**Background**
Vineyard and field workers spend hours stooped, rising and bending again many times an hour, and their lower backs tire first. They need a passive back-support exoskeleton: a device worn on the trunk and thighs, over work clothes, that takes up energy as the wearer bends and gives it back as he rises. It has no power supply.

**Goals**
- Give 98 N (10 kgf) of assistance in total by the time hips and lower back have each bent 10° from upright.
- Follow a full stoop (hips 50°, lower back 35°) without a hard stop.
- Let the wearer turn the assistance off and on by hand while wearing it. When off, it must not pull on him as he walks, sits or crouches fully (hips 120°).
- Let him bend sideways and twist freely.
- Fit, in one size, a chest of 950 to 1,100 mm, a waist of 960 to 1,080 mm and thighs of 620 to 700 mm, all over clothes. The back length must let out by at least 100 mm.

**Constraints**
- Mass: 1.2 kg at most.
- Each side must stand a hard hand pull of 300 N without damage or slipping.
- Use is outdoors and wet, from -10 to 40 °C. Everything must stand washing at 30 °C.
- Nothing may need tools to put on, take off or adjust.
- Volume: 3,000 a year.
- Processes and suppliers are open.

**Design reasoning**

**1. What the body asks of the spring**

The pull runs down the back, about 60 mm behind the lumbar joint and 117 mm from the hip axis. A degree of spine therefore draws about 1.04 mm of strap, and a degree of hip about 2.05 mm. The assistance of 98 N gives 98 × 0.117 = 11 N m at the hips.

| Case, from upright | Strap drawn |
|---|---|
| Hips 10°, spine 10° | 31 mm |
| Hips 50°, spine 35° | 139 mm |

The spring must be firm early and still have a long stroke.

**2. Cloth instead of a frame**

A rigid frame with hip springs would need about 2.3 m of tube: two uprights of 500 mm, two thigh bars of 350 mm and a hoop of 600 mm round the hips. In 20 × 1.5 aluminium that is 87 mm² × 2,300 mm × 0.0027 g/mm³ = 540 g. Vest, belt and cuffs are needed anyway, at an estimated 800 g, so the frame breaks the 1.2 kg limit before it has hinges. I choose a textile suit whose joints are the wearer's own.

**3. Straps that cross at the spine**

Each shoulder arm runs down towards the spine at 19°. If each strap then went to the thigh on its own side, it would turn by 38° at the spine. At 150 N that takes 2 × 150 × sin 19° = 98 N of sideways tie. Letting the straps cross keeps each line nearly straight, and each shoulder pulls on the opposite thigh.

The price is a thick spot. The right strap rides 7.5 mm higher, over the left strap's slider. The sliders sit at different distances from the crossing, so they pass it one after the other.

**4. Two elastic loops**

Each side has a loop of woven polyester and rubber, 50 mm wide. Both plies stretch, over about 112 mm each. One ply takes 80 N to double its length, so a side gives 2 × 80 / 112 = 1.43 N/mm. A single ply would give half of that: 56 N in total at the 10° case, which is too little.

A steel coil spring of the same rate could be 2.5 mm wire on a 20 mm mean diameter with 34 coils. It makes a 22.5 mm rod on the back, and its coils open by 5 mm each at 168 mm of stroke, where they can pinch clothing. The elastic lies flat, and its weave comes taut at 150% stretch, which spares the rubber.

**5. Switching off at the collarbone**

A cam buckle on each shoulder holds the activation strap. Pulling a loop tightens the band, and lifting a lever lets up to 290 mm run back. Unhooking the straps behind the thighs would also work, but the wearer can't see or easily reach that place. The loop's sewn end is too thick for the open cam, so the strap can't run out.

**6. Getting 300 N into the body**

- **Chest:** the collar link pulls on a woven facing, which passes the vent in a strip at least 28 mm wide: 300 / 28 = 11 N/mm. Girth straps and a chest strap hold the wings on the ribs.
- **Thigh:** each cuff rises to a peak behind. A 38 mm load tape runs from the peak to the hem, so the soft mesh doesn't carry the pull alone.
- **Belt:** it guides the load straps and holds the cuffs up by two hangers. The guide band stands 11.5 mm off the belt. A slider reaches 9 mm and passes behind it.
- **Band fittings:** these are plates of 6061-T6 aluminium, 4 mm thick, with bars 7 mm wide. Taken as a simple beam, the band's bar sees 300 × 52 / 8 = 1,950 N mm on a 32.7 mm³ section, or 60 MPa. I estimate about 117 MPa in the slot corners, against a yield of 240. A 1.5 mm slanted slit lets one ply of webbing through, so a band can be changed by hand.

**7. Making 3,000 a year**

- **Spacer mesh and foam:** eight thick pieces, cut with steel-rule dies. They are flat patterns and take their curve from the body.
- **Linings, knit, facings and load tapes:** cut from the roll on a CNC table, which suits many thin shapes.
- **Webbing, 1.2 mm thick and mostly 25 mm wide:** cut to length with a hot knife, which seals the ends. Straps stay straight strips.
- **Elastic:** cut under tension, so that each loop relaxes to 105 mm between bars.
- **Fittings, 12,000 a year:** laser cut, tumbled until the edges are round, then anodised. A stamping die would only break even.
- **Bought:** cam buckles, side-release buckles, magnetic cuff buckles, ladder locks, sliders, strap rings and binding tape. The buckles are acetal and the cam buckles' pins brass, which don't rust. Every buckle in the load path is specified to hold at least 400 N.

There are no cables or hoses.

**8. Assembly and service**

1. Lay up lining, mesh and facing, and bind the edges.
2. Sew the centre mesh, the shoulder pads and the lumbar knit to the vest, and the belt to the lumbar knit.
3. Tack on the cam buckles with their collar links, and join the chest wings.
4. Sew on the chest, girth and waist straps with their buckles.
5. Sew load tapes, anchors, straps and buckles to the cuffs.
6. Thread each band through its two fittings and sew the loop shut.
7. Lead the activation straps through the cams, then sew the pull loops.
8. Cross the load straps, lead them through sliders and rings, and sew their ends round the sliders' bars.
9. Thread the hangers, sew the guide band, shoulder tunnels and keepers over the straps, and proof-load each side.

In service, a worn band comes off together with its two fittings, at the slits in their strap bars.

**9. Check against the brief**

| Target | Verdict |
|---|---|
| 98 N at 10° + 10° | Met on paper: 8 mm of pretension + 31 mm gives 56 N a side, 112 N in total. Flesh and padding may give 5 mm before it falls short, so to be tested on wearers |
| Full stoop, no hard stop | Met: 147 mm of 168 mm at the tightest setting |
| Off: walking and sitting | Met once the straps are paid out: sitting needs 190 mm of the 290 mm. The levers spring shut, so the wearer must hold both up the first time he sits down |
| Off: deepest crouch | Not shown: it needs 285 mm of the 290 mm, and 5 mm is too little to spare on a hip draw estimated for one body. The draw must be measured on the largest wearers, and the payout lengthened to suit. Sitting draws out only 190 mm, so the wearer must hold both levers up again the first time he crouches; otherwise the other 95 mm stretch the bands, to 136 N a side. The levers need a catch that holds them open, which isn't in the model yet. With 260 mm, 25 mm of stretch would stay, or 36 N a side. The price is a pull loop that hangs 30 mm lower on the chest |
| Side bend and twist | To be tested on wearers |
| Chest | Met: 860 to 1,260 mm; above about 1,100 mm the turned ends of the girth tails, 3.8 mm with the strap under them when pressed flat, must be drawn through 4.4 mm keepers |
| Waist | Met: about 875 to 1,175 mm; the tail's turned end, 2.5 mm when pressed flat, must be drawn through a 3.0 mm keeper |
| Thigh | Met: 560 to 785 mm |
| Back length | Not shown: the load straps let out about 110 mm, before the left strap's sewn lap reaches its ring, but the lumbar knit has 111 mm free and would have to stretch to twice that. It must be cut longer, or a knit chosen that stretches so far |
| Mass, 1.2 kg | Not shown: 1.0 kg is the design figure, but the pieces add up to an estimated 1.09 kg, only 9% under the limit; to be weighed, and the cloth lightened if it is over |
| 300 N a side | Buckles and fittings meet it on paper; bands, seams and slider grip to be tested |
| Wet use, -10 to 40 °C, washing | To be tested, above all the rubber, the cam buckles' springs and the cuff buckles' magnets |
| No tools | Met: buckles, levers, pull loops and the fittings' slits are all worked by hand |

Not acceptable as drawn in the model below, and to be changed before release:
- At the tightest setting a full stoop pulls 147 × 1.43 = 210 N a side, above the 150 N meant for regular work. Paying out 147 − 105 = 42 mm would bring it down to 150 N but lose the 98 N at 10° + 10°, so the bands must be softer, with more pretension.
- A deep crouch at that setting brings the weave taut, and the sudden stop can make the wearer fall. The bands must also be long enough to keep the weave slack there. They then take up the room in which the load straps let out, so the back length must be adjusted at the cuffs instead. The bands' length, rate and pretension have still to be worked out together, and the activation straps must pay out more by all the pretension that is added.

Also open, and to be cured before release:
- Past about 80° of hip bend, the cuff presses on the belt. The cuff's upper edge or the belt's lower edge must be cut back.
- In a long stride, the rear leg's ring can ride up against the belt. The ring must sit lower, and the cuff's peak with it: the ring rises by about as much as the belt is high, so a narrower belt wouldn't clear it.

design.py (build123d, millimetres) builds the pieces and their assembly, and ends with product, the parts list, where each made piece names the folder of its shop programs. Its other words: bodies: what moves as one, the first standing still; joins: how the copies of a body hold; joints: a tree, each at 0 in the pose drawn; stops: copies that meet at the end of a range; springs: their two ends; cables: drawn only; order: each copy with the way it comes from, and how far; show: about six seconds of the product at work; stands: false if it is held, hung or bolted down; mounted: what a wall, door or bench holds; slings: cloth or cord fast to two bodies; bends: pressed aside as the other moves; yearly: how many are made in a year; spec: the ratings, loads, sizes and flows of such a product. Part 1 of 2:

FILE: design.py
import functools
import math

from build123d import *



# ---- Stock ------------------------------------------------------------------------------------------------------------
MESH = 3  # polyester spacer mesh; all levels count from its outer face
LINING = 0.5
KNIT = 1  # centre mesh and lumbar panel
FACING, WEAVE = 0.5, 1  # coated 560 dtex polyester: one layer, and two bonded together
FOAM = 4  # shoulder padding
TAPE, STITCH_IN = 0.5, 2  # binding tape, and its stitch line from the selvedge
BINDING, BINDING_W = 1.5, 10  # how high a bound edge swells over the mesh, and how far the tape laps each face
BINDING_STEP, BINDING_SPAN = 10, 70  # between the sections that it is lofted through, and the longest loft
WEB, WEB_W = 1.2, 25  # webbing
ELASTIC, ELASTIC_W = 1.2, 50  # one ply as worn; 1.4 thick at rest
PLY = WEB + 0.1  # from one layer of webbing to the next
INSIDE = -MESH - LINING  # the face on the wearer
BOUND = INSIDE - TAPE  # the same at a bound edge
SEAM = 10
TACK = 38  # sewn length of a loaded end
STOP_L, STOP_ROW = 17, 13  # the turned end that keeps a strap in its buckle, and its bar tack
LOOP_NECK = 9  # from a bar to where the two plies of its loop meet
THREAD, THREAD_IN = 0.8, 2  # a row of stitches, and its ends from the edges of the strap
EASY_BEND, TIGHT_BEND = 6, 2  # radii of a strap's middle layer

BELT_AT = (0, 0, 321.6)  # middle of the belt's back
PELVIS_TURN, PELVIS_TILT, PELVIS_LEAN = 5, 11, 24
LUMBAR_Y, LUMBAR_SLANT, LUMBAR_BEND, LUMBAR_R = 48, -12, 25, 40
SIDE_BEND = 4
APEX_Y = 130  # where the load straps cross, above the middle of the belt's back
SEAT_SWELL = 10  # the seat stands out from under the rings
THIGH_AT = (235, -183, -166)  # from the middle of the belt's back to where hanger and cuff strap cross
HANGER_LEAN, THIGH_SPREAD, CUFF_RISE = 16, 12, 11  # the hanger from the belt's axis, forward and outward; the cuff strap from square to it
HIP_AXIS = (90, -70, -115)  # from the middle of the belt's back
SPINE_DEPTH = 60  # the lumbar spine, under the suit
LUMBAR_RANGE = {"lean": [-45, 15], "tilt": [-24, 16], "turn": [-25, 25]}  # forward, to the right, twist; all count from the pose
HIP_BENT, HIP_EXTENSION, HIP_FLEXION = 15, 20, 120  # from upright: as drawn, behind in a long stride, and in the deepest crouch
HIP_RANGE = [-HIP_EXTENSION - HIP_BENT, HIP_FLEXION - HIP_BENT]
PULL_RANGE = [-290, 10]  # the upper fittings: from where the pull loop meets the cam to where they meet the keepers

# ---- Vest: x to the right and y up the spine from the crossing; s runs up an arm ---------------------------------------
VEE = 19  # each arm from the spine
ARM_ROLLS = [(125, 0, 9, 300), (264, 0, 16, 90), (368, 5, 115, 55)]  # s, slant, angle, radius
ARM_HALF, ARM_ROOT_HALF, ARM_TAPER, ARM_END = 33, 47, (230, 350), 552
ARMHOLE_R, CROTCH_R, END_R = 34, 8, 20
VEST_BOTTOM = -42
FRONT_HALF, FRONT_BEND, FRONT_R, FRONT_RUN = 15, 18, 60, 100  # the same at the breastbone and at the belly
RIBS = [(55, 60, 48), (35, 60, 48), (35, 50, 30), (37, 38, FRONT_RUN), (FRONT_BEND, FRONT_R, 0)]  # angle, radius, flat
GIRTH_AT, GIRTH_RISE = (66, -20), 20  # the line of the girth strap, and the lengths along it
GIRTH_LOCK, GIRTH_KEEPER, GIRTH_TAIL, WING_END, CHEST_TIP, GIRTH_END = 88, 186, 222, 225, 252, 325
WING_HALF = 27
TICK_S, TICK_PITCH, TICKS, TICK_L = 130, 5, 9, (4, 2)  # the scale beside the girth strap, by which both sides are set alike
CHEST_Y, CHEST_HALF, PAD_GAP = 140, 26, 42  # the chest strap's line; each pad ends PAD_GAP from the middle
CHEST_TAPE_RISE = 37
VENT_TOP, VENT_R = 236, 8  # the opening in the facing that leaves the wing's mesh bare: the height that its slanting side is aimed at, though the binding's edge cuts it off lower, and its corner
COLLAR_X, COLLAR_HALF, COLLAR_TOP = 112, 21, 258  # the chest wing's upper arm, from the middle
COLLAR_ROLL = (195, 8, 100)  # y, angle, radius
LINK_R = 30
NECK_S, NECK_DIP = 366, 4
TUNNEL, TUNNEL_ROWS = (362, 486), (3, 7)  # two bar tacks stiffen its mouth above the cam buckle
PAD, PAD_HALF, PAD_R = (372, 540), 30, 15
KEEPER_S, KEEPER_HALF, KEEPER_OUT = 302, 36, 3  # it reaches both edges of the arm, which is wider on the outside
KEEPER_PLAY = 0.4  # over the straps that slide under a keeper
LOOP_W = 20  # the loops that hold the tails of the chest and waist straps
LOOP_UNDER = -TIGHT_BEND - WEB / 2  # their underside, where the ends lap by SEAM
LABEL = (40, 25)

# ---- Bands --------------------------------------------------------------------------------------------------------------
BAND_S, BAND_L = 90, 160  # lower end, length between the fittings' bars
BAND_REST = 105  # the same at rest
BAND_MODULUS, BAND_STRAIN = 80, 1.5  # newtons that double the length of one ply, and the strain at which its weave comes taut
BAND_NECK = 12  # from each bar to the row of stitches that holds the two plies together
BAND_LAP = BAND_NECK + 3  # where the lap of the loop's two ends begins, on the underside
LAP_ROWS = (13, 19, 25)  # its stitches, far enough from both cut ends to keep the rubber threads
BAND_PULL = 300  # newtons a side when a hand pulls its hardest
FITTING_T, FITTING_W, FITTING_NOSE_W, FITTING_SPAN = 4, 64, 36, 25
FITTING_BAR = 7  # width of the band's bar and of the strap's
FITTING_SHOULDER, FITTING_R, FITTING_EDGE = 9, 3, 0.6
FITTING_SLOT, SLOT_R, FITTING_PLAY = 4, 1.5, 1
FITTING_GATE, GATE_SLANT = 1.5, 45  # a slit that just passes one ply of webbing, whose jaws overlap; a hand works the loop through to change a band
FITTING_WRAP = FITTING_T / 2 + 0.1  # inside radius of a loop round a bar
BAR_EDGE = FITTING_BAR / 2 - FITTING_EDGE  # its centre, from the middle of the bar
BAND_LEVEL = BINDING + ELASTIC + FITTING_WRAP
BAND_LIVE = BAND_REST + 2 * BAR_EDGE + math.pi * (FITTING_WRAP + ELASTIC / 2) - (LAP_ROWS[-1] - LAP_ROWS[0]) / 2 - 2 * THREAD  # half the loop, less its seams
BAND_RATE = 2 * BAND_MODULUS / BAND_LIVE  # newtons a mm
RIDE = {1: 7.5, -1: 0}  # the right load strap lies on the left one's slider, so that the right lower fitting laps over the left

# ---- Belt and load straps -----------------------------------------------------------------------------------------------
WAIST = [(90, 90, 54), (72, 56, FRONT_RUN), (FRONT_BEND, FRONT_R, 0)]
BELT_H = 66
GUIDE_W, GUIDE_HALF, GUIDE_END = 40, 82, 165
GUIDE_RISE = 11.5  # sewn on slack: a slider stands 9 high with its webbing and a fitting 8, and both pass behind it
LUMBAR_HALF, LUMBAR_WAIST = 72, 62
SLIDER_S = {1: -10, -1: 28}  # along each load strap from the crossing; 1 is the strap from the right shoulder
CROSSING = (104, 156)  # from there, where the straps come down to the belt
LOAD_LAP, LOOP_ROWS = 32, (14, 20, 26)  # from a bar: the strap's end at the fitting, and the tacks that close each of its loops
RING_Y = -57

# ---- Cuffs: from the anchor's bar, x outward and y up the line of pull; corners are x, y, radius -------------------------
SEAT_ROLLS = [(-102, 35, 14, 100), (-46, 0, 21, 95)]  # the peak curves over the buttock: y, slant, angle, radius
HAUNCH_ROLL, CUFF_SIDE_R = (-8, -200, -24, -35, 90), 80  # round the back of the thigh: x, y, heading, angle, radius; then on to its outer side
CROTCH_ROLL, CUFF_INNER_R = (-50, -200, 198, -88, 16), 55  # the same between the legs, where the hem turns its corner
CUFF_SIDE, CUFF_CORNER_R, CUFF_FRONT, CUFF_FRONT_R = 24, 56, 80, 65  # from the hanger round the front
CUFF_LAP = BINDING - BOUND  # the inner end lies on the outer
CUFF_BAND_END, CUFF_WING_END = 8, 92  # where the inner and the outer end lie, past the flat in front
CUFF_BAND_HALF, CUFF_WING_H = 28, 70  # the inner end is narrower than the outer
CUFF_PEAK = [(26, 5, 12), (-33, 11, 12)]
CUFF_INNER_EDGE = [(-42, -86, 400), (-73, -176, 28)]
CUFF_HEM = (60, -228, 300)  # its one easy curve; worn, it lies level round the thigh
CUFF_SCOOP = [(184, -162, 250), (38, -74, 75)]
EDGE_TAPE_W = 28
LOAD_TAPE_W, LOAD_TAPE_SEAM = 38, (20, 220)  # it is sewn down between these, from the anchor's bar
PEAK_ROWS = (12, 22, 32)  # the bar tacks of the peak's anchor, from its neck
TAB_W, TAB_NOSE, TAB_FROM, TAB_TO = 44, 14, 28, 60  # it is sewn on between these, past the flat in front
TAB_ROWS = (4, 7, 10)  # its bar tacks, from its end
CUFF_TAIL = 4 - WEB_W / 2  # the cuff strap's turned end, from the hanger
HANGER_FOOT, HANGER_TAIL, HANGER_ROWS = 74, 62, (-28, -37, -46)  # its ladder lock above the cuff strap; from there, its tail and its bar tacks

# ---- Bought buckles, for 25 mm webbing ----------------------------------------------------------------------------------
BUCKLE_W, WINDOW_W = 32, 27
BAR_D, BAR_Z = 4, 3.3
BAR_WRAP = BAR_Z - WEB / 2
LOCK_SPAN, LOCK_LIP, LOCK_L, LOCK_H = 14, 18, 31, 7
LOCK_Z = 7  # the middle bar stands above the lip, so that the loaded ply presses the tail against it
LOCK_CROWN = (LOCK_SPAN, LOCK_Z + BAR_D / 2 + 0.5, 10)  # the rails arch over that bar: x, z, radius
RING_SPAN = 12
RING_BAR_W, RING_TAPER = 8, 12  # each of the ring's bars, along the strap, and the slope of its underside
SLIDER_BAR, SLIDER_Z, SLIDER_WINDOW, SLIDER_L, SLIDER_H = 3, 2.8, 14, 28, 7.5
SLIDER_BAR_W = 6  # the middle bar, along the strap
CAM_S = 507  # the pin of the cam buckle, along the arm, at the collarbone
CAM_ANVIL, CAM_PIN_Z, CAM_PIN_D, CAM_HUB, CAM_BAR_X, CAM_REAR, CAM_LEVER_L = 6.8, 14, 3, 3.6, 14, -17, 24
CAM_BITE, CAM_LEAD, CAM_LIFT = 0.2, 16, 35  # depth of the teeth in the webbing; wedge angle; the lever's travel
CAM_TEETH, CAM_PITCH, CAM_TOOTH = 4, 12, 0.6  # their number, the angle between them, and their height
CAM_LUG = 110  # the angle of the lever's stop face
PULL_LOOP, PULL_R, PULL_STOP = 76, 9, 7  # the pull loop, and how far from the pin its thick end meets the cam
PULL_LEVEL, PULL_ROLL = BINDING + 2 * PLY + 1, (568, 15, 22)  # over the collar link; s, slant and angle where the tail swings clear of the chest
PULL_L = PULL_STOP - PULL_RANGE[0] + PULL_LOOP
HOOK_L, HOOK_NOSE_W, HOOK_H = 26, 18, 11  # the cuff's buckle
HOOK_Z = CUFF_LAP + BAR_Z
CATCH_T, CATCH_STUD = 3, (7, 11, 3)  # its floor, and the stud that takes the pull
SNAP_W, SNAP_H, SNAP_L = 31, 8, 49  # the side-release buckles at chest and waist, closed
SNAP_SOCKET = 31  # length of the socket
SNAP_SLOT = 3.5  # length of a strap slot
SNAP_BAR = 3.2  # width of a strap bar
SNAP_WALL = 1.4  # wall over the prongs
SNAP_RING = 6  # length of the socket's closed mouth
SOCKET_BAR = SNAP_BAR * 0.6 - SNAP_SOCKET
FRONT_BUCKLE = 21  # from the buckle's joint to the bend beside the middle
CHEST_TAIL, WAIST_TAIL, WAIST_KEEPER = 150, 278, 185  # from the buckle's joint


# ---- How cloth lies ---------------------------------------------------------------------------------------------------
# Every cloth piece is cut flat and takes its curve from the wearer. The surface that it lies on is a tree of flats joined
# by rolls. x and y are measured in the flat pattern, z outward from the body.


class Flat:
    """A flat stretch of that surface, and the rolls that lead on from it."""

    def __init__(self, place=Location()):
        self.place, self.rolls = place, []

    def roll(self, x, y, heading, angle, radius, origin=Location()):
        """A roll that starts at (x, y) from origin, square to heading. A negative angle curves round the body."""
        self.rolls.append(Roll(self, origin * Pos(x, y) * Rot(0, 0, heading), angle, radius))
        return self.rolls[-1]

    def around(self, axle, angle):
        """A roll about the y axis of axle."""
        local = self.place.inverse() * axle
        centre, along = local.position, local.y_axis.direction
        heading = math.degrees(math.atan(-along.X / along.Y))
        return self.roll(centre.X, centre.Y, heading, angle, abs(centre.Z))

    def onto(self, place, radius):
        """The roll that leads from this flat into the plane of place."""
        plane = Plane(self.place.inverse() * place)
        normal = plane.z_dir
        angle, reach = math.acos(normal.Z), plane.origin.dot(normal) / math.hypot(normal.X, normal.Y)
        heading = math.degrees(math.atan2(normal.Y, normal.X))
        return self.roll(*polar(reach - radius * math.tan(angle / 2), heading), heading, -math.degrees(angle), radius)

    def under(self, x, y=0):
        """The flat or roll that a point of the pattern lies on."""
        roll = max(self.rolls, key=lambda r: r.past(x, y), default=None)
        if roll is None or roll.past(x, y) <= 0:
            return self
        return roll if roll.past(x, y) < roll.width else roll.after.under(x, y)

    def point(self, x, y, z):
        return (self.place * Pos(x, y, z)).position

    def frame(self, x, y, z):
        return self.place * Pos(x, y, z)

    def at(self, x, y=0, z=0, heading=0):
        """The place of a point of the pattern, as worn."""
        return self.under(x, y).frame(x, y, z) * Rot(0, 0, heading)

    def chain(self):
        """The rolls that follow one another from here."""
        return [self.rolls[0], *self.rolls[0].after.chain()] if self.rolls else []


class Roll:
    """A stretch of the surface that curves one way, about its axle."""

    def __init__(self, flat, line, angle, radius):
        self.line, self.angle, self.radius = Plane(line), angle, math.copysign(radius, angle)
        self.width = math.radians(angle) * self.radius
        self.axle = flat.place * line * Pos(0, 0, self.radius)
        self.after = Flat(self.turned(self.width))

    def past(self, x, y):
        return (Vector(x, y) - self.line.origin).dot(self.line.x_dir)

    def turned(self, run):
        return self.axle * Rot(0, -math.degrees(run / self.radius), 0) * Pos(-run, 0, -self.radius) * self.line.location.inverse()

    def frame(self, x, y, z):
        return self.turned(self.past(x, y)) * Pos(x, y, z)

    def point(self, x, y, z):
        return self.frame(x, y, z).position

    def border(self, run):
        """The plane square to the pattern, run past the start of the roll."""
        return Plane(self.line.origin + self.line.x_dir * run, z_dir=self.line.x_dir)


def polar(length, heading):
    return length * math.cos(math.radians(heading)), length * math.sin(math.radians(heading))


def side_of(faces, plane):
    """What lies of the faces ahead of the plane."""
    kept = []
    for face in faces:
        box = plane.to_local_coords(face).bounding_box()
        if box.max.Z > 1e-3:
            kept += [face] if box.min.Z > -1e-3 else split(face, plane, mode=Mode.PRIVATE).faces()
    return kept


def cells(faces, flat):
    """The pattern, divided among the flats and rolls."""
    found, rest = [], faces
    for roll in flat.rolls:
        rest, ahead = side_of(rest, -roll.border(0)), side_of(faces, roll.border(0))
        for other in flat.rolls:
            if other is not roll:
                between = roll.line.x_dir - other.line.x_dir
                ahead = side_of(ahead, Plane(between * ((other.past(0, 0) - roll.past(0, 0)) / between.dot(between)), z_dir=between))
        found += [(face, roll) for face in side_of(ahead, -roll.border(roll.width))]
        found += cells(side_of(ahead, roll.border(roll.width)), roll.after) if ahead else []
    return found + [(face, flat) for face in rest]


def laid(edge, zone, z):
    """An edge of the pattern, as worn."""
    if isinstance(zone, Flat):
        return edge.moved(zone.place * Pos(0, 0, z))
    straight, slant = edge.geom_type == GeomType.LINE, abs((edge % 0).dot(zone.line.x_dir))
    steps = 1 if straight and slant < 1e-7 else 2 if straight and slant > 1 - 1e-12 else 12
    points = [zone.point(p.X, p.Y, z) for p in edge.positions([k / steps for k in range(steps + 1)])]
    if steps < 3:
        return Edge.make_line(*points) if steps == 1 else Edge.make_three_point_arc(*points)
    return Edge.make_spline(points, parameters=list(range(steps + 1)))


def skin(face, zone, z):
    """A cell of the pattern, as worn."""
    if isinstance(zone, Flat):
        return face.moved(zone.place * Pos(0, 0, z))
    arc = [(zone.axle * Rot(0, k - zone.angle / 2, 0) * Pos(0, 0, z - zone.radius)).position for k in (-150, 0, 150)]
    drum = Face.extrude(Edge.make_three_point_arc(*arc), zone.axle.y_axis.direction)
    wires = [Wire([laid(edge, zone, z) for edge in wire.edges()]) for wire in face.wires()]
    return Face(drum.wrapped.EmptyCopied()).make_holes(wires)


def drape(pattern, lay, level, thickness):
    """The solid of a flat pattern as it lies on lay, with its inner face at level."""
    divided = cells(pattern.faces(), lay)
    edges = [(edge, zone, edge @ 0.5) for face, zone in divided for edge in face.edges()]
    faces = [skin(face, zone, z) for face, zone in divided for z in (level, level + thickness)]
    for edge, zone, middle in edges:
        if sum((middle - other).length < 1e-4 for *_, other in edges) == 1:
            faces.append(Face.make_surface_from_curves(laid(edge, zone, level), laid(edge, zone, level + thickness)))
    return Solid(Shell(faces))


def ring(flat, side, start, *steps):
    """Rolls round a limb from x = start, each as (angle, radius, the flat after it). Gives the rolls."""
    rolls = []
    for angle, radius, run in steps:
        rolls.append(flat.roll(side * start, 0, 90 - 90 * side, -angle, radius))
        flat, start = rolls[-1].after, start + rolls[-1].width + run
    return rolls


def track(origin, rolls=()):
    """The surface as a straight strap meets it that sets out from origin along x. It has coordinates of its own."""
    lay = flat = Flat()
    lay.origin = origin
    for roll in rolls:
        flat = flat.around(origin.inverse() * roll.axle, roll.angle).after
    return lay


# A strap's way is a list of stations (place, radius) for its middle layer. It wraps a bar of that radius, to the left if
# the radius is positive as seen along y, and takes a rounded corner at radius 0.


def bar(place, x, z, radius=0):
    return [(place * Pos(x, 0, z), radius)]


def lie(lay, start, end, level, thickness=WEB):
    """Stations of a strap that lies on a track from start to end, its inner face at level."""
    z, way = level + thickness / 2, 1 if end > start else -1
    rolls = [r for r in lay.chain() if r.past(max(start, end), 0) > 0 and r.past(min(start, end), 0) < r.width]
    first, last = ((lay.at(x, 0, z), 0 if isinstance(lay.under(x), Flat) else None) for x in (start, end))
    return [first, *[(r.axle * Pos(0, r.line.to_local_coords(Vector(span(r)[0], 0)).Y, 0), way * (r.radius - z)) for r in rolls[::way]], last]


def thread(stations):
    """The lay and the cut length of a strap that is drawn taut along its stations."""
    stations = [(place, radius or 0) for k, (place, radius) in enumerate(stations) if radius is not None or k in (0, len(stations) - 1)]
    lay = flat = Flat(stations[0][0])
    for k, ((place, radius), (ahead, next_radius)) in enumerate(zip(stations, stations[1:])):
        here, there = flat.place.inverse() * place, flat.place.inverse() * ahead
        step = there.position - here.position
        run = step.dot(here.y_axis.direction.cross(Vector(0, 0, 1))) * math.copysign(1, here.y_axis.direction.Y) if radius else step.X
        offset = (next_radius - here.position.Z * bool(radius)) / math.hypot(run, step.Z)
        angle = (math.degrees(math.atan2(step.Z, run) - math.asin(max(-1, min(1, offset)))) + 180) % 360 - 180
        if k == 0:
            flat.place = place * Rot(0, -angle, 0)
        elif radius:
            flat = flat.around(place, angle % math.copysign(360, radius)).after
        elif abs(angle) > 0.1:
            bend = EASY_BEND if abs(angle) < 30 else TIGHT_BEND
            flat = flat.roll(here.position.X - bend * math.tan(math.radians(abs(angle) / 2)), 0, 0, angle, bend).after
    return lay, (flat.place.inverse() * stations[-1][0]).position.X


def webbing(stations, width=WEB_W, thickness=WEB):
    """A straight length of webbing, threaded along its stations."""
    lay, length = thread(stations)
    with BuildSketch(mode=Mode.PRIVATE) as cut:
        Rectangle(length, width, align=(Align.MIN, Align.CENTER))
    return drape(cut.sketch, lay, -thickness / 2, thickness)


def rim(corners, inset=0):
    """The line that leads to each of the corners (x, y, radius) and the arc round it. They run anticlockwise, drawn in by inset."""
    points, arcs = [Vector(x, y) for x, y, _ in corners], []
    for k, (point, (*_, radius)) in enumerate(zip(points, corners)):
        come, go = (point - points[k - 1]).normalized(), (points[(k + 1) % len(points)] - point).normalized()
        turn = math.atan2(come.cross(go).Z, come.dot(go))
        radius = math.copysign(radius, turn)
        left = come.rotate(Axis.Z, 90)
        centre = point - come * radius * math.tan(turn / 2) + left * radius
        if turn > 0 and radius < inset + 1:
            centre, radius = point + (left + go.rotate(Axis.Z, 90)) * ((inset + 1) / (1 + math.cos(turn))), inset + 1
        arcs.append([centre - left.rotate(Axis.Z, math.degrees(turn) * part) * (radius - inset) for part in (0, 0.5, 1)])
    return [edge for before, arc in zip(arcs[-1:] + arcs, arcs) for edge in (Edge.make_line(before[-1], arc[0]), Edge.make_three_point_arc(*arc))]


def outline(corners, inset=0):
    """The face within that rim."""
    return Face(Wire(rim(corners, inset)))


def both_sides(corners):
    """The corners of a symmetric pattern, from those of its right half."""
    return corners + [(-x, y, radius) for x, y, radius in corners[::-1] if x]


def opposite(place):
    """The same place on the wearer's other side."""
    plane = Plane(place)
    origin, x_dir, z_dir = (Vector(-v.X, v.Y, v.Z) for v in (plane.origin, plane.x_dir, plane.z_dir))
    return Plane(origin, x_dir, z_dir).location


def reach(steps):
    """How far across and how deep a run of rolls (angle, radius, flat) goes."""
    across = deep = long = turned = 0
    for angle, radius, run in steps:
        before, turned = turned, turned + math.radians(angle)
        across += radius * (math.sin(turned) - math.sin(before)) + run * math.cos(turned)
        deep += radius * (math.cos(before) - math.cos(turned)) + run * math.sin(turned)
        long += radius * math.radians(angle) + run
    return across, deep, long


def girdle(lay, steps):
    """Closes lay round the trunk on both sides. Gives the right side's rolls, and x of the middle of the front."""
    across, _, long = reach(steps)
    ring(lay, -1, FRONT_HALF - across, *steps)
    return ring(lay, 1, FRONT_HALF - across, *steps), 2 * FRONT_HALF - across + long


def span(roll):
    """Where the middle line of a track enters and leaves a roll."""
    return [(run - roll.past(0, 0)) / roll.line.x_dir.X for run in (0, roll.width)]


# ---- The surfaces of the suit -------------------------------------------------------------------------------------------
def on_arm(s, out=0):
    """A point of the vest's pattern, s up the right arm and out from its middle line."""
    return tuple(Vector(s, -out).rotate(Axis.Z, 90 - VEE))[:2]


def on_wing(s, up=0):
    """A point of the vest's pattern, s along the girth strap and up from it."""
    return tuple(Vector(GIRTH_AT) + Vector(s, up).rotate(Axis.Z, GIRTH_RISE))[:2]


def shoulder(lay, side):
    rolls = []
    for s, slant, angle, radius in ARM_ROLLS:
        rolls.append(lay.roll(*polar(s, 90 - side * VEE), 90 - side * (VEE - slant), -angle, radius))
        lay = rolls[-1].after
    return rolls


def over_seat(place):
    """The flat behind the thigh, and the rolls that carry the cuff's peak from it over the buttock."""
    lay = flat = Flat(place)
    for y, slant, angle, radius in SEAT_ROLLS:
        flat = flat.roll(0, y, 90 + slant, -angle, radius).after
    return lay


PELVIS = Pos(BELT_AT) * Rot(0, 0, PELVIS_TURN) * Rot(0, PELVIS_TILT, 0) * Rot(90 - PELVIS_LEAN, 0, 0)
LOAD_SPREAD = {side: (APEX_Y - RING_Y) * math.tan(math.radians(VEE + side * SIDE_BEND)) for side in (1, -1)}  # from the crossing to each ring
APEX, RING_X = ((LOAD_SPREAD[1] - LOAD_SPREAD[-1]) / 2, APEX_Y), (LOAD_SPREAD[1] + LOAD_SPREAD[-1]) / 2
SPINE = Flat()
LUMBAR_ROLL = SPINE.roll(0, LUMBAR_Y, 90 + LUMBAR_SLANT, -LUMBAR_BEND, LUMBAR_R)
BACK = SPINE.at(*APEX, 0, -SIDE_BEND)
TRUNK = PELVIS * BACK
LUMBAR_AXIS = SPINE.at(0, LUMBAR_Y + LUMBAR_ROLL.width / 2, -SPINE_DEPTH)

VEST = Flat()
SHOULDER_ROLLS = shoulder(VEST, 1)
shoulder(VEST, -1)
RIB_ROLLS, BREASTBONE = girdle(VEST, RIBS)
COLLAR = RIB_ROLLS[-2].after.roll(0, COLLAR_ROLL[0], 90, -COLLAR_ROLL[1], COLLAR_ROLL[2]).after
ARM = track(Rot(0, 0, 90 - VEE), SHOULDER_ROLLS)
LINK_ROLL = ARM.chain()[-1].after.onto(ARM.origin.inverse() * COLLAR.place, LINK_R)
PULL = track(ARM.origin, SHOULDER_ROLLS)
PULL.chain()[-1].after.roll(PULL_ROLL[0], 0, PULL_ROLL[1], -PULL_ROLL[2], LINK_R)
GIRTH = track(Pos(GIRTH_AT) * Rot(0, 0, GIRTH_RISE), RIB_ROLLS[:-1])

BELT = Flat()
WAIST_ROLLS, NAVEL = girdle(BELT, WAIST)
BELT_BACK = WAIST_ROLLS[0].line.origin.X

FRONT = track(Location())
FRONT_ROLLS = ring(FRONT, 1, FRONT_BUCKLE, (FRONT_BEND, FRONT_R, 2 * FRONT_HALF), (FRONT_BEND, FRONT_R, FRONT_RUN), WAIST[1])
FRONT_MIDDLE = FRONT_BUCKLE + FRONT_ROLLS[0].width + FRONT_HALF
FRONT_PAD = FRONT_MIDDLE + PAD_GAP + BINDING_W
FRONTS = [PELVIS * BELT.at(FRONT_MIDDLE - NAVEL, 0, 0, 180), TRUNK * VEST.at(FRONT_MIDDLE - BREASTBONE, CHEST_Y, 0, 180)]

RING_CANT = WEB_W / 2 * math.tan(math.radians(SIDE_BEND / 2))  # in a side bend each ring swivels between its two loops
RING_HEEL = RING_BAR_W - BAR_D + 2 * RING_CANT  # from where a loop wraps the ring's bar to where it leaves its outer edge
ANCHOR_BAR = SPINE.at(RING_X, RING_Y, BINDING + BAR_Z, VEE) * Pos(0, 2 * RING_CANT - RING_SPAN) * Rot(-SEAT_SWELL, 0, 0)
OUTER_SIDE = Pos(THIGH_AT) * Rot(HANGER_LEAN, 0, THIGH_SPREAD) * Rot(0, 90, 0)
THIGH = track(OUTER_SIDE * Rot(0, 0, CUFF_RISE))  # the cuff strap's line, from the outer side round the front
THIGH_ROLLS = ring(THIGH, 1, CUFF_SIDE, (90, CUFF_CORNER_R, CUFF_FRONT), (90, CUFF_FRONT_R - CUFF_LAP, 0))
THIGH_FRONT, THIGH_INNER = span(THIGH_ROLLS[1])  # the flat in front ends, and the inner side begins
INNER_SIDE = THIGH.origin * THIGH.at(THIGH_INNER, 0, CUFF_LAP)
CUFF = over_seat(ANCHOR_BAR * over_seat(Location()).at(0, 0, BINDING + BAR_Z).inverse())
OUTER_FLAT = CUFF.roll(*HAUNCH_ROLL).after.onto(OUTER_SIDE, CUFF_SIDE_R).after
INNER_FLAT = CUFF.roll(*CROTCH_ROLL).after.onto(INNER_SIDE, CUFF_INNER_R).after
CUFF_WING, CUFF_BAND = OUTER_FLAT.place.inverse() * THIGH.origin, INNER_FLAT.place.inverse() * INNER_SIDE  # the cuff's two ends, in its pattern
OUTER_FLAT.roll(CUFF_SIDE, 0, 0, -90, CUFF_CORNER_R, CUFF_WING).after.roll(THIGH_FRONT, 0, 0, -90, CUFF_FRONT_R - CUFF_LAP, CUFF_WING)
INNER_ROLL = INNER_FLAT.roll(0, 0, 180, -90, CUFF_FRONT_R, CUFF_BAND)

# ---- Where the hardware sits ----------------------------------------------------------------------------------------------
UPPER_FITTING = ARM.at(BAND_S + BAND_L, 0, BAND_LEVEL)
BAND_TOPS = {side: UPPER_FITTING * Rot(0, math.degrees(RIDE[side] / BAND_L), 0) for side in (1, -1)}
BANDS = {side: BAND_TOPS[side] * UPPER_FITTING.inverse() for side in (1, -1)}
LOWER_FITTINGS = {side: Pos((BANDS[side] * Pos(BAND_S, 0, BAND_LEVEL)).position.X, 0, BAND_LEVEL + RIDE[side]) * Rot(0, 0, 180) for side in (1, -1)}
ARMS = {1: ARM.origin, -1: opposite(ARM.origin)}
KEEPER, CAM = ARM.at(KEEPER_S, -KEEPER_OUT, 0, 90), ARM.at(CAM_S)
COLLAR_S = (LINK_ROLL.after.place.inverse() * ARM.origin.inverse() * COLLAR.frame(BREASTBONE - COLLAR_X, COLLAR_TOP, 0)).position.X
GIRTH_BUCKLE = GIRTH.at(GIRTH_LOCK, 0, BINDING)
FRONT_BUCKLE_AT = Pos(0, 0, BINDING + PLY)
TAIL_LOOP = FRONT.at(FRONT_MIDDLE, 0, BINDING + (PLY + WEB) / 2, 90)
FRONT_SEATS = [FRONTS[0], FRONTS[1] * Pos(0, 0, FACING)]  # the chest's buckle is sewn on through the facing
CATCH_S = THIGH_FRONT - HOOK_L - 5
CUFF_BUCKLE = THIGH.at(CATCH_S, 0, BINDING, 180)
TAB_END = THIGH_FRONT + TAB_TO

HANGER, HANGER_BUCKLE = track(OUTER_SIDE * Pos(0, HANGER_FOOT) * Rot(0, 0, 90)), Pos(BAR_D, 0, BINDING)
HANGER_DEPTH = THIGH_AT[1] * math.tan(math.radians(HANGER_LEAN)) - THIGH_AT[2]  # where it crosses the middle of the belt
HANGER_TOP = track(BELT.at(span(WAIST_ROLLS[0])[1] + HANGER_DEPTH - WAIST[0][1], 0, 0, 90 + HANGER_LEAN))

LOAD = {side: track(BACK * Rot(0, 0, -90 - side * VEE), [LUMBAR_ROLL]) for side in (1, -1)}
RING_S = {side: (APEX[1] - RING_Y) / math.cos(math.radians(VEE + side * SIDE_BEND)) for side in (1, -1)}
LOAD_LEVEL = {side: BINDING + RIDE[side] for side in (1, -1)}  # the strap from the right shoulder crosses over the other
LOAD_BAR = FITTING_SPAN - BAND_S
PEAK = track(CUFF.at(0, 0, 0, -90), CUFF.chain()[1:])  # the line of pull on each cuff when the wearer stands straight
RINGS = {side: LOAD[side].at(RING_S[side] - RING_CANT, 0, BINDING, SIDE_BEND / 2) for side in (1, -1)}
SLIDERS = {side: LOAD[side].at(SLIDER_S[side], 0, LOAD_LEVEL[side]) for side in (1, -1)}


def sides(frame, place):
    """A place on the wearer's right and on his left."""
    return [frame * place, frame * opposite(place)]


# ---- Patterns -------------------------------------------------------------------------------------------------------------
def back_pattern():
    rise, vee = math.tan(math.radians(GIRTH_RISE)), math.tan(math.radians(VEE))
    (wing_x, wing_y), (arm_x, arm_y) = on_wing(0, WING_HALF), on_arm(0, ARM_ROOT_HALF)
    armhole_y = (wing_y + rise * (arm_x - vee * arm_y - wing_x)) / (1 - rise * vee)
    low_x, low_y = on_wing(0, -WING_HALF)
    return both_sides([
        (low_x + (VEST_BOTTOM - low_y) / rise, VEST_BOTTOM, 100),
        (*on_wing(WING_END, -WING_HALF), END_R), (*on_wing(WING_END, WING_HALF), END_R),
        (arm_x + vee * (armhole_y - arm_y), armhole_y, ARMHOLE_R),
        (*on_arm(ARM_TAPER[0], ARM_ROOT_HALF), 300), (*on_arm(ARM_TAPER[1], ARM_HALF), 300),
        (*on_arm(ARM_END, ARM_HALF), END_R), (*on_arm(ARM_END, -ARM_HALF), END_R),
        (0, ARM_HALF / math.sin(math.radians(VEE)), CROTCH_R),
    ])


def chest_pattern():
    tip, collar = BREASTBONE - PAD_GAP, BREASTBONE - COLLAR_X
    return [
        (*on_wing(CHEST_TIP, -CHEST_HALF), END_R), (*on_wing(GIRTH_END + SEAM, -CHEST_HALF), 150),
        (tip, CHEST_Y - CHEST_HALF, END_R), (tip, CHEST_Y + CHEST_HALF, 12),
        (collar + COLLAR_HALF, CHEST_Y + CHEST_HALF + SEAM, 30), (collar + COLLAR_HALF, COLLAR_TOP, 15), (collar - COLLAR_HALF, COLLAR_TOP, 15),
        (collar - COLLAR_HALF, CHEST_Y + CHEST_HALF, 100), (*on_wing(CHEST_TIP, CHEST_HALF), END_R),
    ]


def chest_tape_pattern():
    under_strap = CHEST_Y - WEB_W / 2 - 1
    low, high = on_wing(GIRTH_END + 0.5, -WEB_W / 2), on_wing(GIRTH_END + 0.5, WEB_W / 2)
    tips = [(x + (under_strap - y) / math.tan(math.radians(CHEST_TAPE_RISE)), under_strap, 1) for x, y in (low, high)]
    return [(*low, 1), *tips, (*high, 1)]


def belt_pattern():
    return both_sides([(NAVEL - PAD_GAP, -BELT_H / 2, END_R), (NAVEL - PAD_GAP, BELT_H / 2, END_R)])


def cuff_pattern():
    def corners(end, *spots):
        return [(*tuple((end * Pos(x, y)).position)[:2], radius) for x, y, radius in spots]

    inner, outer = CUFF_BAND_END * CUFF_FRONT_R / (CUFF_FRONT_R - CUFF_LAP) - INNER_ROLL.width, THIGH_FRONT + CUFF_WING_END
    hem, wing_top = -CUFF_BAND_HALF, CUFF_WING_H - CUFF_BAND_HALF
    return [
        *CUFF_PEAK, *CUFF_INNER_EDGE,
        *corners(CUFF_BAND, (0, CUFF_BAND_HALF, 400), (inner, CUFF_BAND_HALF, 14), (inner, hem, 14), (0, hem, 200)),
        CUFF_HEM,
        *corners(CUFF_WING, (CUFF_SIDE, hem, 400), (outer, hem, END_R), (outer, wing_top, END_R), (CUFF_SIDE + CUFF_CORNER_R, wing_top, 150)),
        *CUFF_SCOOP,
    ]


def panel(corners, lay, level, thickness):
    """A whole layer of a panel."""
    with BuildSketch(mode=Mode.PRIVATE) as pattern:
        add(outline(corners))
    return drape(pattern.sketch, lay, level, thickness)


def bind(edges, lay, top=0, bottom=INSIDE, width=BINDING_W, swell=BINDING):
    """Straight tape off the reel, which a binder foot folds round those edges of all the layers from top to bottom, and stitches through."""
    seam = width - STITCH_IN
    swollen = seam - BINDING if swell > TAPE else width  # from the stitch line to the fold it stands off the mesh

    def section(point, inward):
        def at(inset, z):
            (x, y, _), (near_x, near_y, _) = point + inward * inset, point + inward * max(inset, 0)
            return lay.under(near_x, near_y).point(x, y, z)

        def level(start, end, z):
            return Edge.make_spline([at(inset, z) for inset in (start, (start + end) / 2, end)], parameters=[0, 1, 2])

        def through(*spots):
            return (Edge.make_line if len(spots) == 2 else Edge.make_three_point_arc)(*(at(*spot) for spot in spots))

        def face(off):
            sewn, crown, under = top + off, top + swell - TAPE + off, bottom - off
            selvedge = [level(width, seam, sewn), through((seam, sewn), (swollen, crown))] if swell > TAPE else []
            fold = through((TAPE, crown), (TAPE - (crown - under) / 2, (crown + under) / 2), (TAPE, under))
            return [*selvedge, level(swollen, TAPE, crown), fold, level(TAPE, BINDING_W, under)]

        return Wire([through((width, top), (width, top + TAPE)), *face(TAPE), through((BINDING_W, bottom - TAPE), (BINDING_W, bottom)), *face(0)[::-1]])

    runs = []
    for edge in edges:
        spans = math.ceil(edge.length / BINDING_SPAN)
        zones = [lay.under(p.X, p.Y) for p in edge.positions([k / (8 * spans) for k in range(8 * spans + 1)])]
        step = min([BINDING_STEP, *(abs(zone.radius) / 5 for zone in zones if isinstance(zone, Roll))])
        steps = max(4, math.ceil(edge.length / spans / step))
        sections = [section(edge @ spot, (edge % spot).rotate(Axis.Z, 90)) for spot in (k / (spans * steps) for k in range(spans * steps + 1))]
        runs += [sections[k * steps:(k + 1) * steps + 1] for k in range(spans)]
    ends = [Face(runs[0][0]), Face(runs[-1][-1])] if (edges[0] @ 0 - edges[-1] @ 1).length > TAPE else []
    return Solid(Shell([face for run in runs for face in Shell.make_loft(run).faces()] + ends))


def arm_patch(start, end, half, radius):
    return [(*on_arm(s, out), radius) for s, out in ((start, half), (end, half), (end, -half), (start, -half))]


def other_hand(shape, plane=Plane.YZ):
    with BuildPart() as left:
        add(mirror(shape, plane, mode=Mode.PRIVATE))
    return left.part


# ---- Vest -----------------------------------------------------------------------------------------------------------------
def make_back_panel():
    with BuildPart() as back:
        add(panel(back_pattern(), VEST, -MESH, MESH))
    return back.part


def make_back_lining():
    with BuildPart() as lining:
        add(panel(back_pattern(), VEST, INSIDE, LINING))
    return lining.part


def make_back_binding():
    with BuildPart() as binding:
        add(bind(rim(back_pattern()), VEST))
    return binding.part


def centre():
    """The lay and the pattern of the mesh between the arms, which is caught under their inner edges."""
    lay = flat = Flat()
    for roll in SHOULDER_ROLLS[:2]:
        seam = roll.after.frame(*on_arm(NECK_S, SEAM - ARM_HALF), 0) * Rot(0, 0, 90 - VEE)
        flat = flat.onto(Plane(seam.position, x_dir=(1, 0, 0), z_dir=Vector(1, 0, 0).cross(seam.x_axis.direction)).location, -roll.radius).after
    x, y, _ = (flat.place.inverse() * seam).position
    return lay, both_sides([(0, (ARM_HALF - SEAM) / math.sin(math.radians(VEE)), 6), (x, y, 2), (0, y - NECK_DIP, 220)])


def make_centre_mesh():
    lay, corners = centre()
    with BuildPart() as mesh:
        add(panel(corners, lay, BOUND - KNIT, KNIT))
    return mesh.part


def make_neck_binding():
    lay, corners = centre()
    right, dip, left = rim(corners)[4:7]
    short = (SEAM + 2) / right.length  # it ends beside the arms
    with BuildPart() as binding:
        add(bind([right.trim(short, 1), dip, left.trim(0, 1 - short)], lay, BOUND, BOUND - KNIT))
    return binding.part


def make_lumbar_panel():
    """Stretch knit, sewn only to the lower edges of belt and vest. Of its 111 free, the deepest stoop asks 16 more; upright it gathers."""
    low, high = 3 - BELT_H / 2, APEX[1] + VEST_BOTTOM + SEAM + 3
    corners = both_sides([(LUMBAR_HALF, low, 2), (LUMBAR_WAIST, (BELT_H / 2 + high) / 2, 100), (LUMBAR_HALF, high, 2)])
    with BuildPart() as lumbar:
        with BuildSketch(mode=Mode.PRIVATE) as pattern:
            add(outline(corners), rotation=-SIDE_BEND / 2)
        add(drape(pattern.sketch, SPINE, BOUND - KNIT, KNIT))
    return lumbar.part


@functools.cache
def make_right_shoulder_pad():
    with BuildPart() as pad:
        add(panel(arm_patch(*PAD, PAD_HALF, PAD_R), VEST, BOUND - TAPE - FOAM, FOAM))
    return pad.part


def make_left_shoulder_pad():
    return other_hand(make_right_shoulder_pad())


@functools.cache
def make_right_pad_lining():
    with BuildPart() as lining:
        add(panel(arm_patch(*PAD, PAD_HALF, PAD_R), VEST, BOUND - TAPE - FOAM - LINING, LINING))
    return lining.part


def make_left_pad_lining():
    return other_hand(make_right_pad_lining())


@functools.cache
def make_right_pad_binding():  # it shuts in the foam, and is sewn under the arm's bound edges
    with BuildPart() as binding:
        add(bind(rim(arm_patch(*PAD, PAD_HALF, PAD_R)), VEST, BOUND - TAPE, BOUND - TAPE - FOAM - LINING, swell=TAPE))
    return binding.part


def make_left_pad_binding():
    return other_hand(make_right_pad_binding())


@functools.cache
def make_right_shoulder_tunnel():
    """It spans from binding to binding, and the activation strap runs under it."""
    with BuildPart() as tunnel:
        add(panel(arm_patch(*TUNNEL, ARM_HALF - STITCH_IN, 2), VEST, BINDING, WEAVE))
    return tunnel.part


def make_left_shoulder_tunnel():
    return other_hand(make_right_shoulder_tunnel())


def keeper(half, rise, crown=WEB_W / 2 + 1):
    """A strip that is tacked across the whole width of both bindings, and arches over the straps between them."""
    lay = Flat()
    return webbing(lie(lay, -half, BINDING_W - half, BINDING) + lie(lay, -crown, crown, rise) + lie(lay, half - BINDING_W, half, BINDING))


def make_strap_keeper():
    with BuildPart() as strip:
        add(keeper(KEEPER_HALF, 2 * PLY + KEEPER_PLAY, WEB_W / 2 + 1 + KEEPER_OUT))
    return strip.part


def make_girth_keeper():
    with BuildPart() as strip:
        add(keeper(WING_HALF, BINDING + PLY + WEB + KEEPER_PLAY))
    return strip.part


def make_tail_loop():
    """A ring of tape round a front strap and its tail. Its ends are lapped and tacked on the wearer's side."""
    lay, half = Flat(), WEB_W / 2
    with BuildPart() as loop:
        add(webbing(
            lie(lay, -SEAM / 2, 0, LOOP_UNDER)[:1] + bar(Location(), half, 0, TIGHT_BEND) + bar(Location(), -half, 0, TIGHT_BEND)
            + lie(lay, -SEAM / 2 - 1, SEAM / 2, LOOP_UNDER - PLY), LOOP_W))
    return loop.part


def make_size_label():
    with BuildPart() as label:
        with BuildSketch():
            RectangleRounded(*LABEL, 1)
        extrude(amount=LINING)
    return label.part


@functools.cache
def make_right_chest_wing():
    with BuildPart() as wing:
        add(panel(chest_pattern(), VEST, -MESH, MESH))
    return wing.part


def make_left_chest_wing():
    return other_hand(make_right_chest_wing())


@functools.cache
def make_right_chest_lining():
    with BuildPart() as lining:
        add(panel(chest_pattern(), VEST, INSIDE, LINING))
    return lining.part


def make_left_chest_lining():
    return other_hand(make_right_chest_lining())


@functools.cache
def make_right_chest_binding():
    with BuildPart() as binding:
        add(bind(rim(chest_pattern()), VEST, FACING, swell=BINDING - FACING))
    return binding.part


def make_left_chest_binding():
    return other_hand(make_right_chest_binding())


@functools.cache
def make_right_chest_facing():
    """Woven cloth, caught in the binding all round. Collar link, girth strap and chest strap are all sewn through it, and it
    takes the link's pull down past the vent in a strip 28 wide at least: 11 N/mm at the hardest pull."""
    collar, sill = BREASTBONE - COLLAR_X, CHEST_Y + WEB_W / 2 + 1
    with BuildPart() as facing:
        with BuildSketch(mode=Mode.PRIVATE) as vent:
            add(outline(chest_pattern(), BINDING_W))
            add(outline([(collar - 2, sill, VENT_R), (BREASTBONE, sill, 1), (BREASTBONE, VENT_TOP, 1), (collar + COLLAR_HALF - STITCH_IN, VENT_TOP, 1)]), mode=Mode.INTERSECT)
            offset(amount=-STITCH_IN)
            offset(amount=STITCH_IN)
        with BuildSketch(mode=Mode.PRIVATE) as pattern:
            add(outline(chest_pattern()))
            add(vent.sketch, mode=Mode.SUBTRACT)
        add(drape(pattern.sketch, VEST, 0, FACING))
    return facing.part


def make_left_chest_facing():
    return other_hand(make_right_chest_facing())


@functools.cache
def make_right_chest_tape():
    """It carries the girth strap's pull on, along the wing's lower edge to the chest strap."""
    with BuildPart() as tape:
        add(panel(chest_tape_pattern(), VEST, FACING, WEAVE))
    return tape.part


def make_left_chest_tape():
    return other_hand(make_right_chest_tape())


# ---- Belt -----------------------------------------------------------------------------------------------------------------
def make_belt_panel():
    with BuildPart() as belt:
        add(panel(belt_pattern(), BELT, -MESH, MESH))
    return belt.part


def make_belt_lining():
    with BuildPart() as lining:
        add(panel(belt_pattern(), BELT, INSIDE, LINING))
    return lining.part


def make_belt_binding():
    with BuildPart() as binding:
        add(bind(rim(belt_pattern()), BELT))
    return binding.part


def make_guide_band():
    """Sewn to the belt at both ends; the load straps run behind it with their sliders."""
    right = [(Pos(GUIDE_HALF, 0, GUIDE_RISE + WEB / 2), 0), *lie(track(Location(), WAIST_ROLLS[:1]), BELT_BACK + 1, GUIDE_END, 0)]
    left = [(opposite(place) * Rot(0, 0, 180), radius) for place, radius in right[::-1]]
    with BuildPart() as band:
        add(webbing(left + right, GUIDE_W))
    return band.part


# ---- Cuffs ----------------------------------------------------------------------------------------------------------------
@functools.cache
def make_right_cuff():
    with BuildPart() as cuff:
        add(panel(cuff_pattern(), CUFF, -MESH, MESH))
    return cuff.part


def make_left_cuff():
    return other_hand(make_right_cuff())


@functools.cache
def make_right_cuff_lining():
    with BuildPart() as lining:
        add(panel(cuff_pattern(), CUFF, INSIDE, LINING))
    return lining.part


def make_left_cuff_lining():
    return other_hand(make_right_cuff_lining())


@functools.cache
def make_right_cuff_binding():
    edges = rim(cuff_pattern())
    with BuildPart() as binding:
        add(bind(edges[8:] + edges[:4], CUFF))
    return binding.part


def make_left_cuff_binding():
    return other_hand(make_right_cuff_binding())


@functools.cache
def make_right_cuff_edge_tape():
    """A wider binding, down the inner edge of the peak and round into the crotch."""
    with BuildPart() as tape:
        add(bind(rim(cuff_pattern())[4:8], CUFF, width=EDGE_TAPE_W))
    return tape.part


def make_left_cuff_edge_tape():
    return other_hand(make_right_cuff_edge_tape())


@functools.cache
def make_right_cuff_load_tape():
    """It lies inside the cuff along the anchor's line, from the peak's bound edge to the hem's, and takes all of the anchor's tacks."""
    with BuildPart() as tape:
        with BuildSketch(mode=Mode.PRIVATE) as pattern:
            add(outline(cuff_pattern(), STITCH_IN))
            Rectangle(LOAD_TAPE_W, 2 * pattern.sketch.bounding_box().size.Y, mode=Mode.INTERSECT)
        add(drape(pattern.sketch, CUFF, BOUND - WEAVE, WEAVE))
    return tape.part


def make_left_cuff_load_tape():
    return other_hand(make_right_cuff_load_tape())


def make_cuff_tab():
    """The tab at the cuff's end, by whose tapered, blunt nose its buckle is pulled open."""
    lay, end = Flat(THIGH.at(THIGH_FRONT + TAB_FROM)), TAB_TO - TAB_FROM
    lay.roll(0, 0, 0, -90, CUFF_FRONT_R - CUFF_LAP)
    corners = [(end, -TAB_W / 2, 2), (end, TAB_W / 2, 2), (-4, TAB_W / 2, 8), (-4 - TAB_NOSE, SEAM, 3), (-4 - TAB_NOSE, -SEAM, 3), (-4, -TAB_W / 2, 8)]
    with BuildPart() as tab:
        add(panel(corners, lay, CUFF_LAP + BINDING + PLY + WEB, WEAVE))
    return tab.part


def make_cuff_keeper():
    with BuildPart() as strip:
        add(keeper(CUFF_BAND_HALF, BINDING + PLY))
    return strip.part

# ---- Bands and straps -----------------------------------------------------------------------------------------------------
def make_band_fitting():
    """x runs from the band's bar to the strap's bar. Its edges are rounded, to spare the straps and to slide over its neighbour."""
    rear, nose = -FITTING_BAR / 2, FITTING_SPAN + FITTING_BAR / 2
    slot = (FITTING_BAR + FITTING_SLOT) / 2
    with BuildPart() as fitting:
        with BuildSketch() as plate:
            Polygon(*[(x, side * width / 2) for side in (-1, 1) for x, width in [(rear, FITTING_W), (FITTING_SHOULDER, FITTING_W), (nose, FITTING_NOSE_W)][::-side]], align=None)
            fillet(plate.vertices(), FITTING_R)
            for x, width in ((slot, ELASTIC_W), (FITTING_SPAN - slot, WEB_W)):
                with Locations((x, 0)):
                    RectangleRounded(FITTING_SLOT, width + 2 * FITTING_PLAY, SLOT_R, mode=Mode.SUBTRACT)
            with Locations((FITTING_SPAN, 0)):
                Rectangle(2 * FITTING_BAR, FITTING_GATE, GATE_SLANT, mode=Mode.SUBTRACT)
            fillet(plate.vertices().filter_by_position(Axis.Y, -FITTING_BAR, FITTING_BAR), FITTING_EDGE + 0.1)
        extrude(amount=FITTING_T)
        fillet(fitting.edges().group_by(Axis.Z)[0] + fitting.edges().group_by(Axis.Z)[-1], FITTING_EDGE)
    return fitting.part


def make_elastic_band():
    """One loop through both fittings, so that both plies stretch from bar to bar; its ends are lapped underneath.
    Drawn as worn, and cut while it is stretched: it relaxes to BAND_REST."""
    low, high, wrap = BAND_S, BAND_S + BAND_L, FITTING_WRAP + ELASTIC / 2
    outer, inner, under = (BAND_LEVEL + FITTING_WRAP - k * (ELASTIC + 0.1) for k in range(3))
    lower, lap, heel = ARM.at(low, 0, BAND_LEVEL), low + BAND_LAP, FITTING_BAR / 2
    with BuildPart() as band:
        add(webbing(
            lie(ARM, lap + TACK, low + BAND_NECK - 1, under, ELASTIC) + bar(lower, heel, -wrap) + bar(lower, -BAR_EDGE, 0, -wrap)
            + lie(ARM, low, high, outer, ELASTIC) + bar(UPPER_FITTING, BAR_EDGE, 0, -wrap) + bar(UPPER_FITTING, -heel, -wrap)
            + lie(ARM, high - BAND_NECK + 1, lap, inner, ELASTIC),
            ELASTIC_W, ELASTIC))
    return band.part


def folded_end(lay, end, level, way=1):
    """A strap's end, turned back on itself so that it can't run out of its buckle."""
    return bar(lay.at(end, 0, level), 0, WEB / 2 + TIGHT_BEND, way * TIGHT_BEND) + lie(lay, end - way * 9, end - way * STOP_L, level + PLY)


def round_jaws(fitting):
    """Over the strap's bar of a band fitting, and down through its slot."""
    wrap = FITTING_WRAP + WEB / 2
    return bar(fitting, FITTING_SPAN + FITTING_BAR / 2, wrap) + bar(fitting, FITTING_SPAN - BAR_EDGE, 0, wrap)


def through_lock(lock, way=1):
    """Up from the lip of a ladder lock, round its middle bar, and out under the lip."""
    return bar(lock, way * (LOCK_LIP - 1), WEB / 2) + bar(lock, way * LOCK_SPAN, LOCK_Z, -way * BAR_WRAP) + bar(lock, way * (LOCK_LIP - 1), PLY + WEB / 2)


@functools.cache
def make_right_activation_strap():
    """From the upper fitting over the shoulder and through the cam buckle, to the pull loop, whose folded end is too thick for the cam."""
    tack, loop_end = KEEPER_S - WEB_W / 2, CAM_S + PULL_L
    loop = loop_end - PULL_LOOP
    with BuildPart() as strap:
        add(webbing(
            lie(PULL, tack + TACK, tack, PLY) + round_jaws(UPPER_FITTING)
            + lie(PULL, tack, CAM_S + CAM_REAR - 1, 0)[1:] + lie(PULL, CAM_S - 7, CAM_S + CAM_BAR_X + 4, CAM_ANVIL)
            + lie(PULL, ARM_END - 4, loop + 28, PULL_LEVEL) + bar(PULL.at(loop_end, 0, PULL_LEVEL + WEB / 2), 0, PULL_R, PULL_R)
            + lie(PULL, loop + 24, loop, PULL_LEVEL + PLY)[:1] + folded_end(PULL, loop + 3, PULL_LEVEL + PLY, -1)))
    return strap.part


def make_left_activation_strap():
    return other_hand(make_right_activation_strap(), Plane.XZ)


@functools.cache
def make_right_collar_link():
    """It ties the cam buckle to the end of the shoulder arm, and goes on to the chest wing."""
    loop = CAM_S + CAM_BAR_X
    with BuildPart() as link:
        add(webbing(
            lie(ARM, ARM_END - BINDING_W - 4 + TACK + 2, ARM_END - BINDING_W - 4, BINDING + PLY) + bar(CAM, CAM_BAR_X, BAR_Z, BAR_WRAP) + lie(ARM, loop + 6, loop + 7, 0)[:1]
            + lie(ARM, ARM_END - BINDING_W - 4, COLLAR_S + TACK, BINDING)))
    return link.part


def make_left_collar_link():
    return other_hand(make_right_collar_link(), Plane.XZ)


def load_strap(side):
    """From the lower fitting through the slider and behind the guide band, round the cuff's ring, and back to the slider, round
    whose bar its end is sewn.  The lower strap is cut shorter, so that
    the two sliders pass the crossing one after the other."""
    lay, slider, level, ring_bar = LOAD[side], SLIDERS[side], LOAD_LEVEL[side], LOAD[side].at(RING_S[side], 0, BINDING)
    middle, ring_s, wrap = SLIDER_S[side], RING_S[side] - RING_HEEL - 11, SLIDER_Z - WEB / 2
    neck, end, edge = middle + SLIDER_WINDOW / 2 - 1, middle + TACK, (SLIDER_BAR_W - SLIDER_BAR) / 2
    down = lie(lay, neck + 0.5, CROSSING[0], level + 2 * PLY) + lie(lay, CROSSING[1], ring_s, BINDING + PLY)
    up = lie(lay, ring_s, CROSSING[1] - 1, BINDING) + lie(lay, CROSSING[0], neck, level)
    return webbing(
        lie(lay, LOAD_BAR + LOAD_LAP, LOAD_BAR + LOOP_NECK + 2, level + PLY) + round_jaws(lay.origin.inverse() * BACK * ARMS[side] * LOWER_FITTINGS[side])
        + bar(slider, -SLIDER_WINDOW / 2, WEB / 2) + bar(slider, -edge, SLIDER_Z, -wrap - PLY) + bar(slider, edge, SLIDER_Z, -wrap - PLY) + down
        + bar(ring_bar, -RING_HEEL, BAR_Z, -BAR_WRAP) + bar(ring_bar, 0, BAR_Z, -BAR_WRAP) + up
        + bar(slider, -edge, SLIDER_Z, -wrap) + bar(slider, edge, SLIDER_Z, -wrap) + lie(lay, neck, end, level + PLY))


def make_right_load_strap():
    with BuildPart() as strap:
        add(load_strap(1))
    return strap.part


def make_left_load_strap():
    with BuildPart() as strap:
        add(load_strap(-1))
    return strap.part


def make_peak_anchor():
    """The loop that holds a ring to the peak of a cuff."""
    heel, drop = polar(RING_HEEL, SEAT_SWELL)
    with BuildPart() as anchor:
        add(webbing(
            lie(PEAK, LOOP_NECK + TACK, BAR_D, BINDING) + bar(Location(), 0, BINDING + BAR_Z, -BAR_WRAP)
            + bar(Location(), heel, BINDING + BAR_Z - drop, -BAR_WRAP) + lie(PEAK, heel + LOOP_NECK, LOOP_NECK + TACK, BINDING + PLY)))
    return anchor.part


@functools.cache
def make_right_girth_anchor():
    with BuildPart() as anchor:
        add(webbing(lie(GIRTH, 0, GIRTH_LOCK - 9, 0) + bar(GIRTH_BUCKLE, 0, BAR_Z, BAR_WRAP) + lie(GIRTH, GIRTH_LOCK - 9, GIRTH_LOCK - 9 - TACK, PLY + 0.2)))
    return anchor.part


def make_left_girth_anchor():
    return other_hand(make_right_girth_anchor(), Plane.XZ)


@functools.cache
def make_right_girth_strap():
    """From the chest wing back along the side wing to the ladder lock. Its tail goes on under the keeper, and lets out 85
    before its sewn end meets the lock."""
    ramp = CHEST_TIP + BINDING_W + 3
    with BuildPart() as strap:
        add(webbing(
            lie(GIRTH, GIRTH_END, ramp + 8, FACING) + lie(GIRTH, ramp, GIRTH_LOCK + LOCK_LIP, BINDING)[:-1] + through_lock(GIRTH_BUCKLE)
            + lie(GIRTH, GIRTH_LOCK + LOCK_LIP + 6, GIRTH_TAIL - 1, BINDING + PLY)[:-1] + folded_end(GIRTH, GIRTH_TAIL, BINDING + PLY)))
    return strap.part


def make_left_girth_strap():
    return other_hand(make_right_girth_strap(), Plane.XZ)


def make_front_anchor():
    """The loop that holds the socket of the chest or waist buckle."""
    neck = SOCKET_BAR - LOOP_NECK
    with BuildPart() as anchor:
        add(webbing(lie(FRONT, neck - TACK, neck, 0) + bar(FRONT_BUCKLE_AT, SOCKET_BAR, SNAP_H / 2, BAR_Z) + lie(FRONT, neck - 1, neck - TACK, PLY)))
    return anchor.part


def front_strap(tail, seat=0):
    """Sewn to the right pad, whose face is at seat, threaded through the plug, and led back over itself into the stations of its tail."""
    wrap = 2.5
    bar_x = SNAP_L - SNAP_SOCKET - 1.5 * SNAP_BAR - SNAP_SLOT
    low = wrap - PLY + WEB / 2
    return webbing(
        lie(FRONT, FRONT_PAD + TACK + 8, FRONT_PAD + 8, seat) + lie(FRONT, FRONT_PAD + 1, FRONT_BUCKLE - 1, BINDING)
        + bar(FRONT_BUCKLE_AT, bar_x, low, -wrap) + bar(FRONT_BUCKLE_AT, bar_x, seat + SNAP_H - low, -wrap)
        + lie(FRONT, bar_x + wrap, FRONT_PAD + 1, BINDING + PLY) + tail)


def make_chest_strap():
    with BuildPart() as strap:
        add(front_strap(lie(FRONT, FRONT_PAD + 9, CHEST_TAIL - 1, FACING + PLY)[:1] + folded_end(FRONT, CHEST_TAIL, FACING + PLY), FACING))
    return strap.part


def make_waist_strap():
    end = FRONT_PAD + TACK + 9
    with BuildPart() as strap:
        add(front_strap(lie(FRONT, FRONT_PAD + 9, end, PLY) + lie(FRONT, end + 8, WAIST_TAIL - 1, 0)[:-1] + folded_end(FRONT, WAIST_TAIL, 0)))
    return strap.part
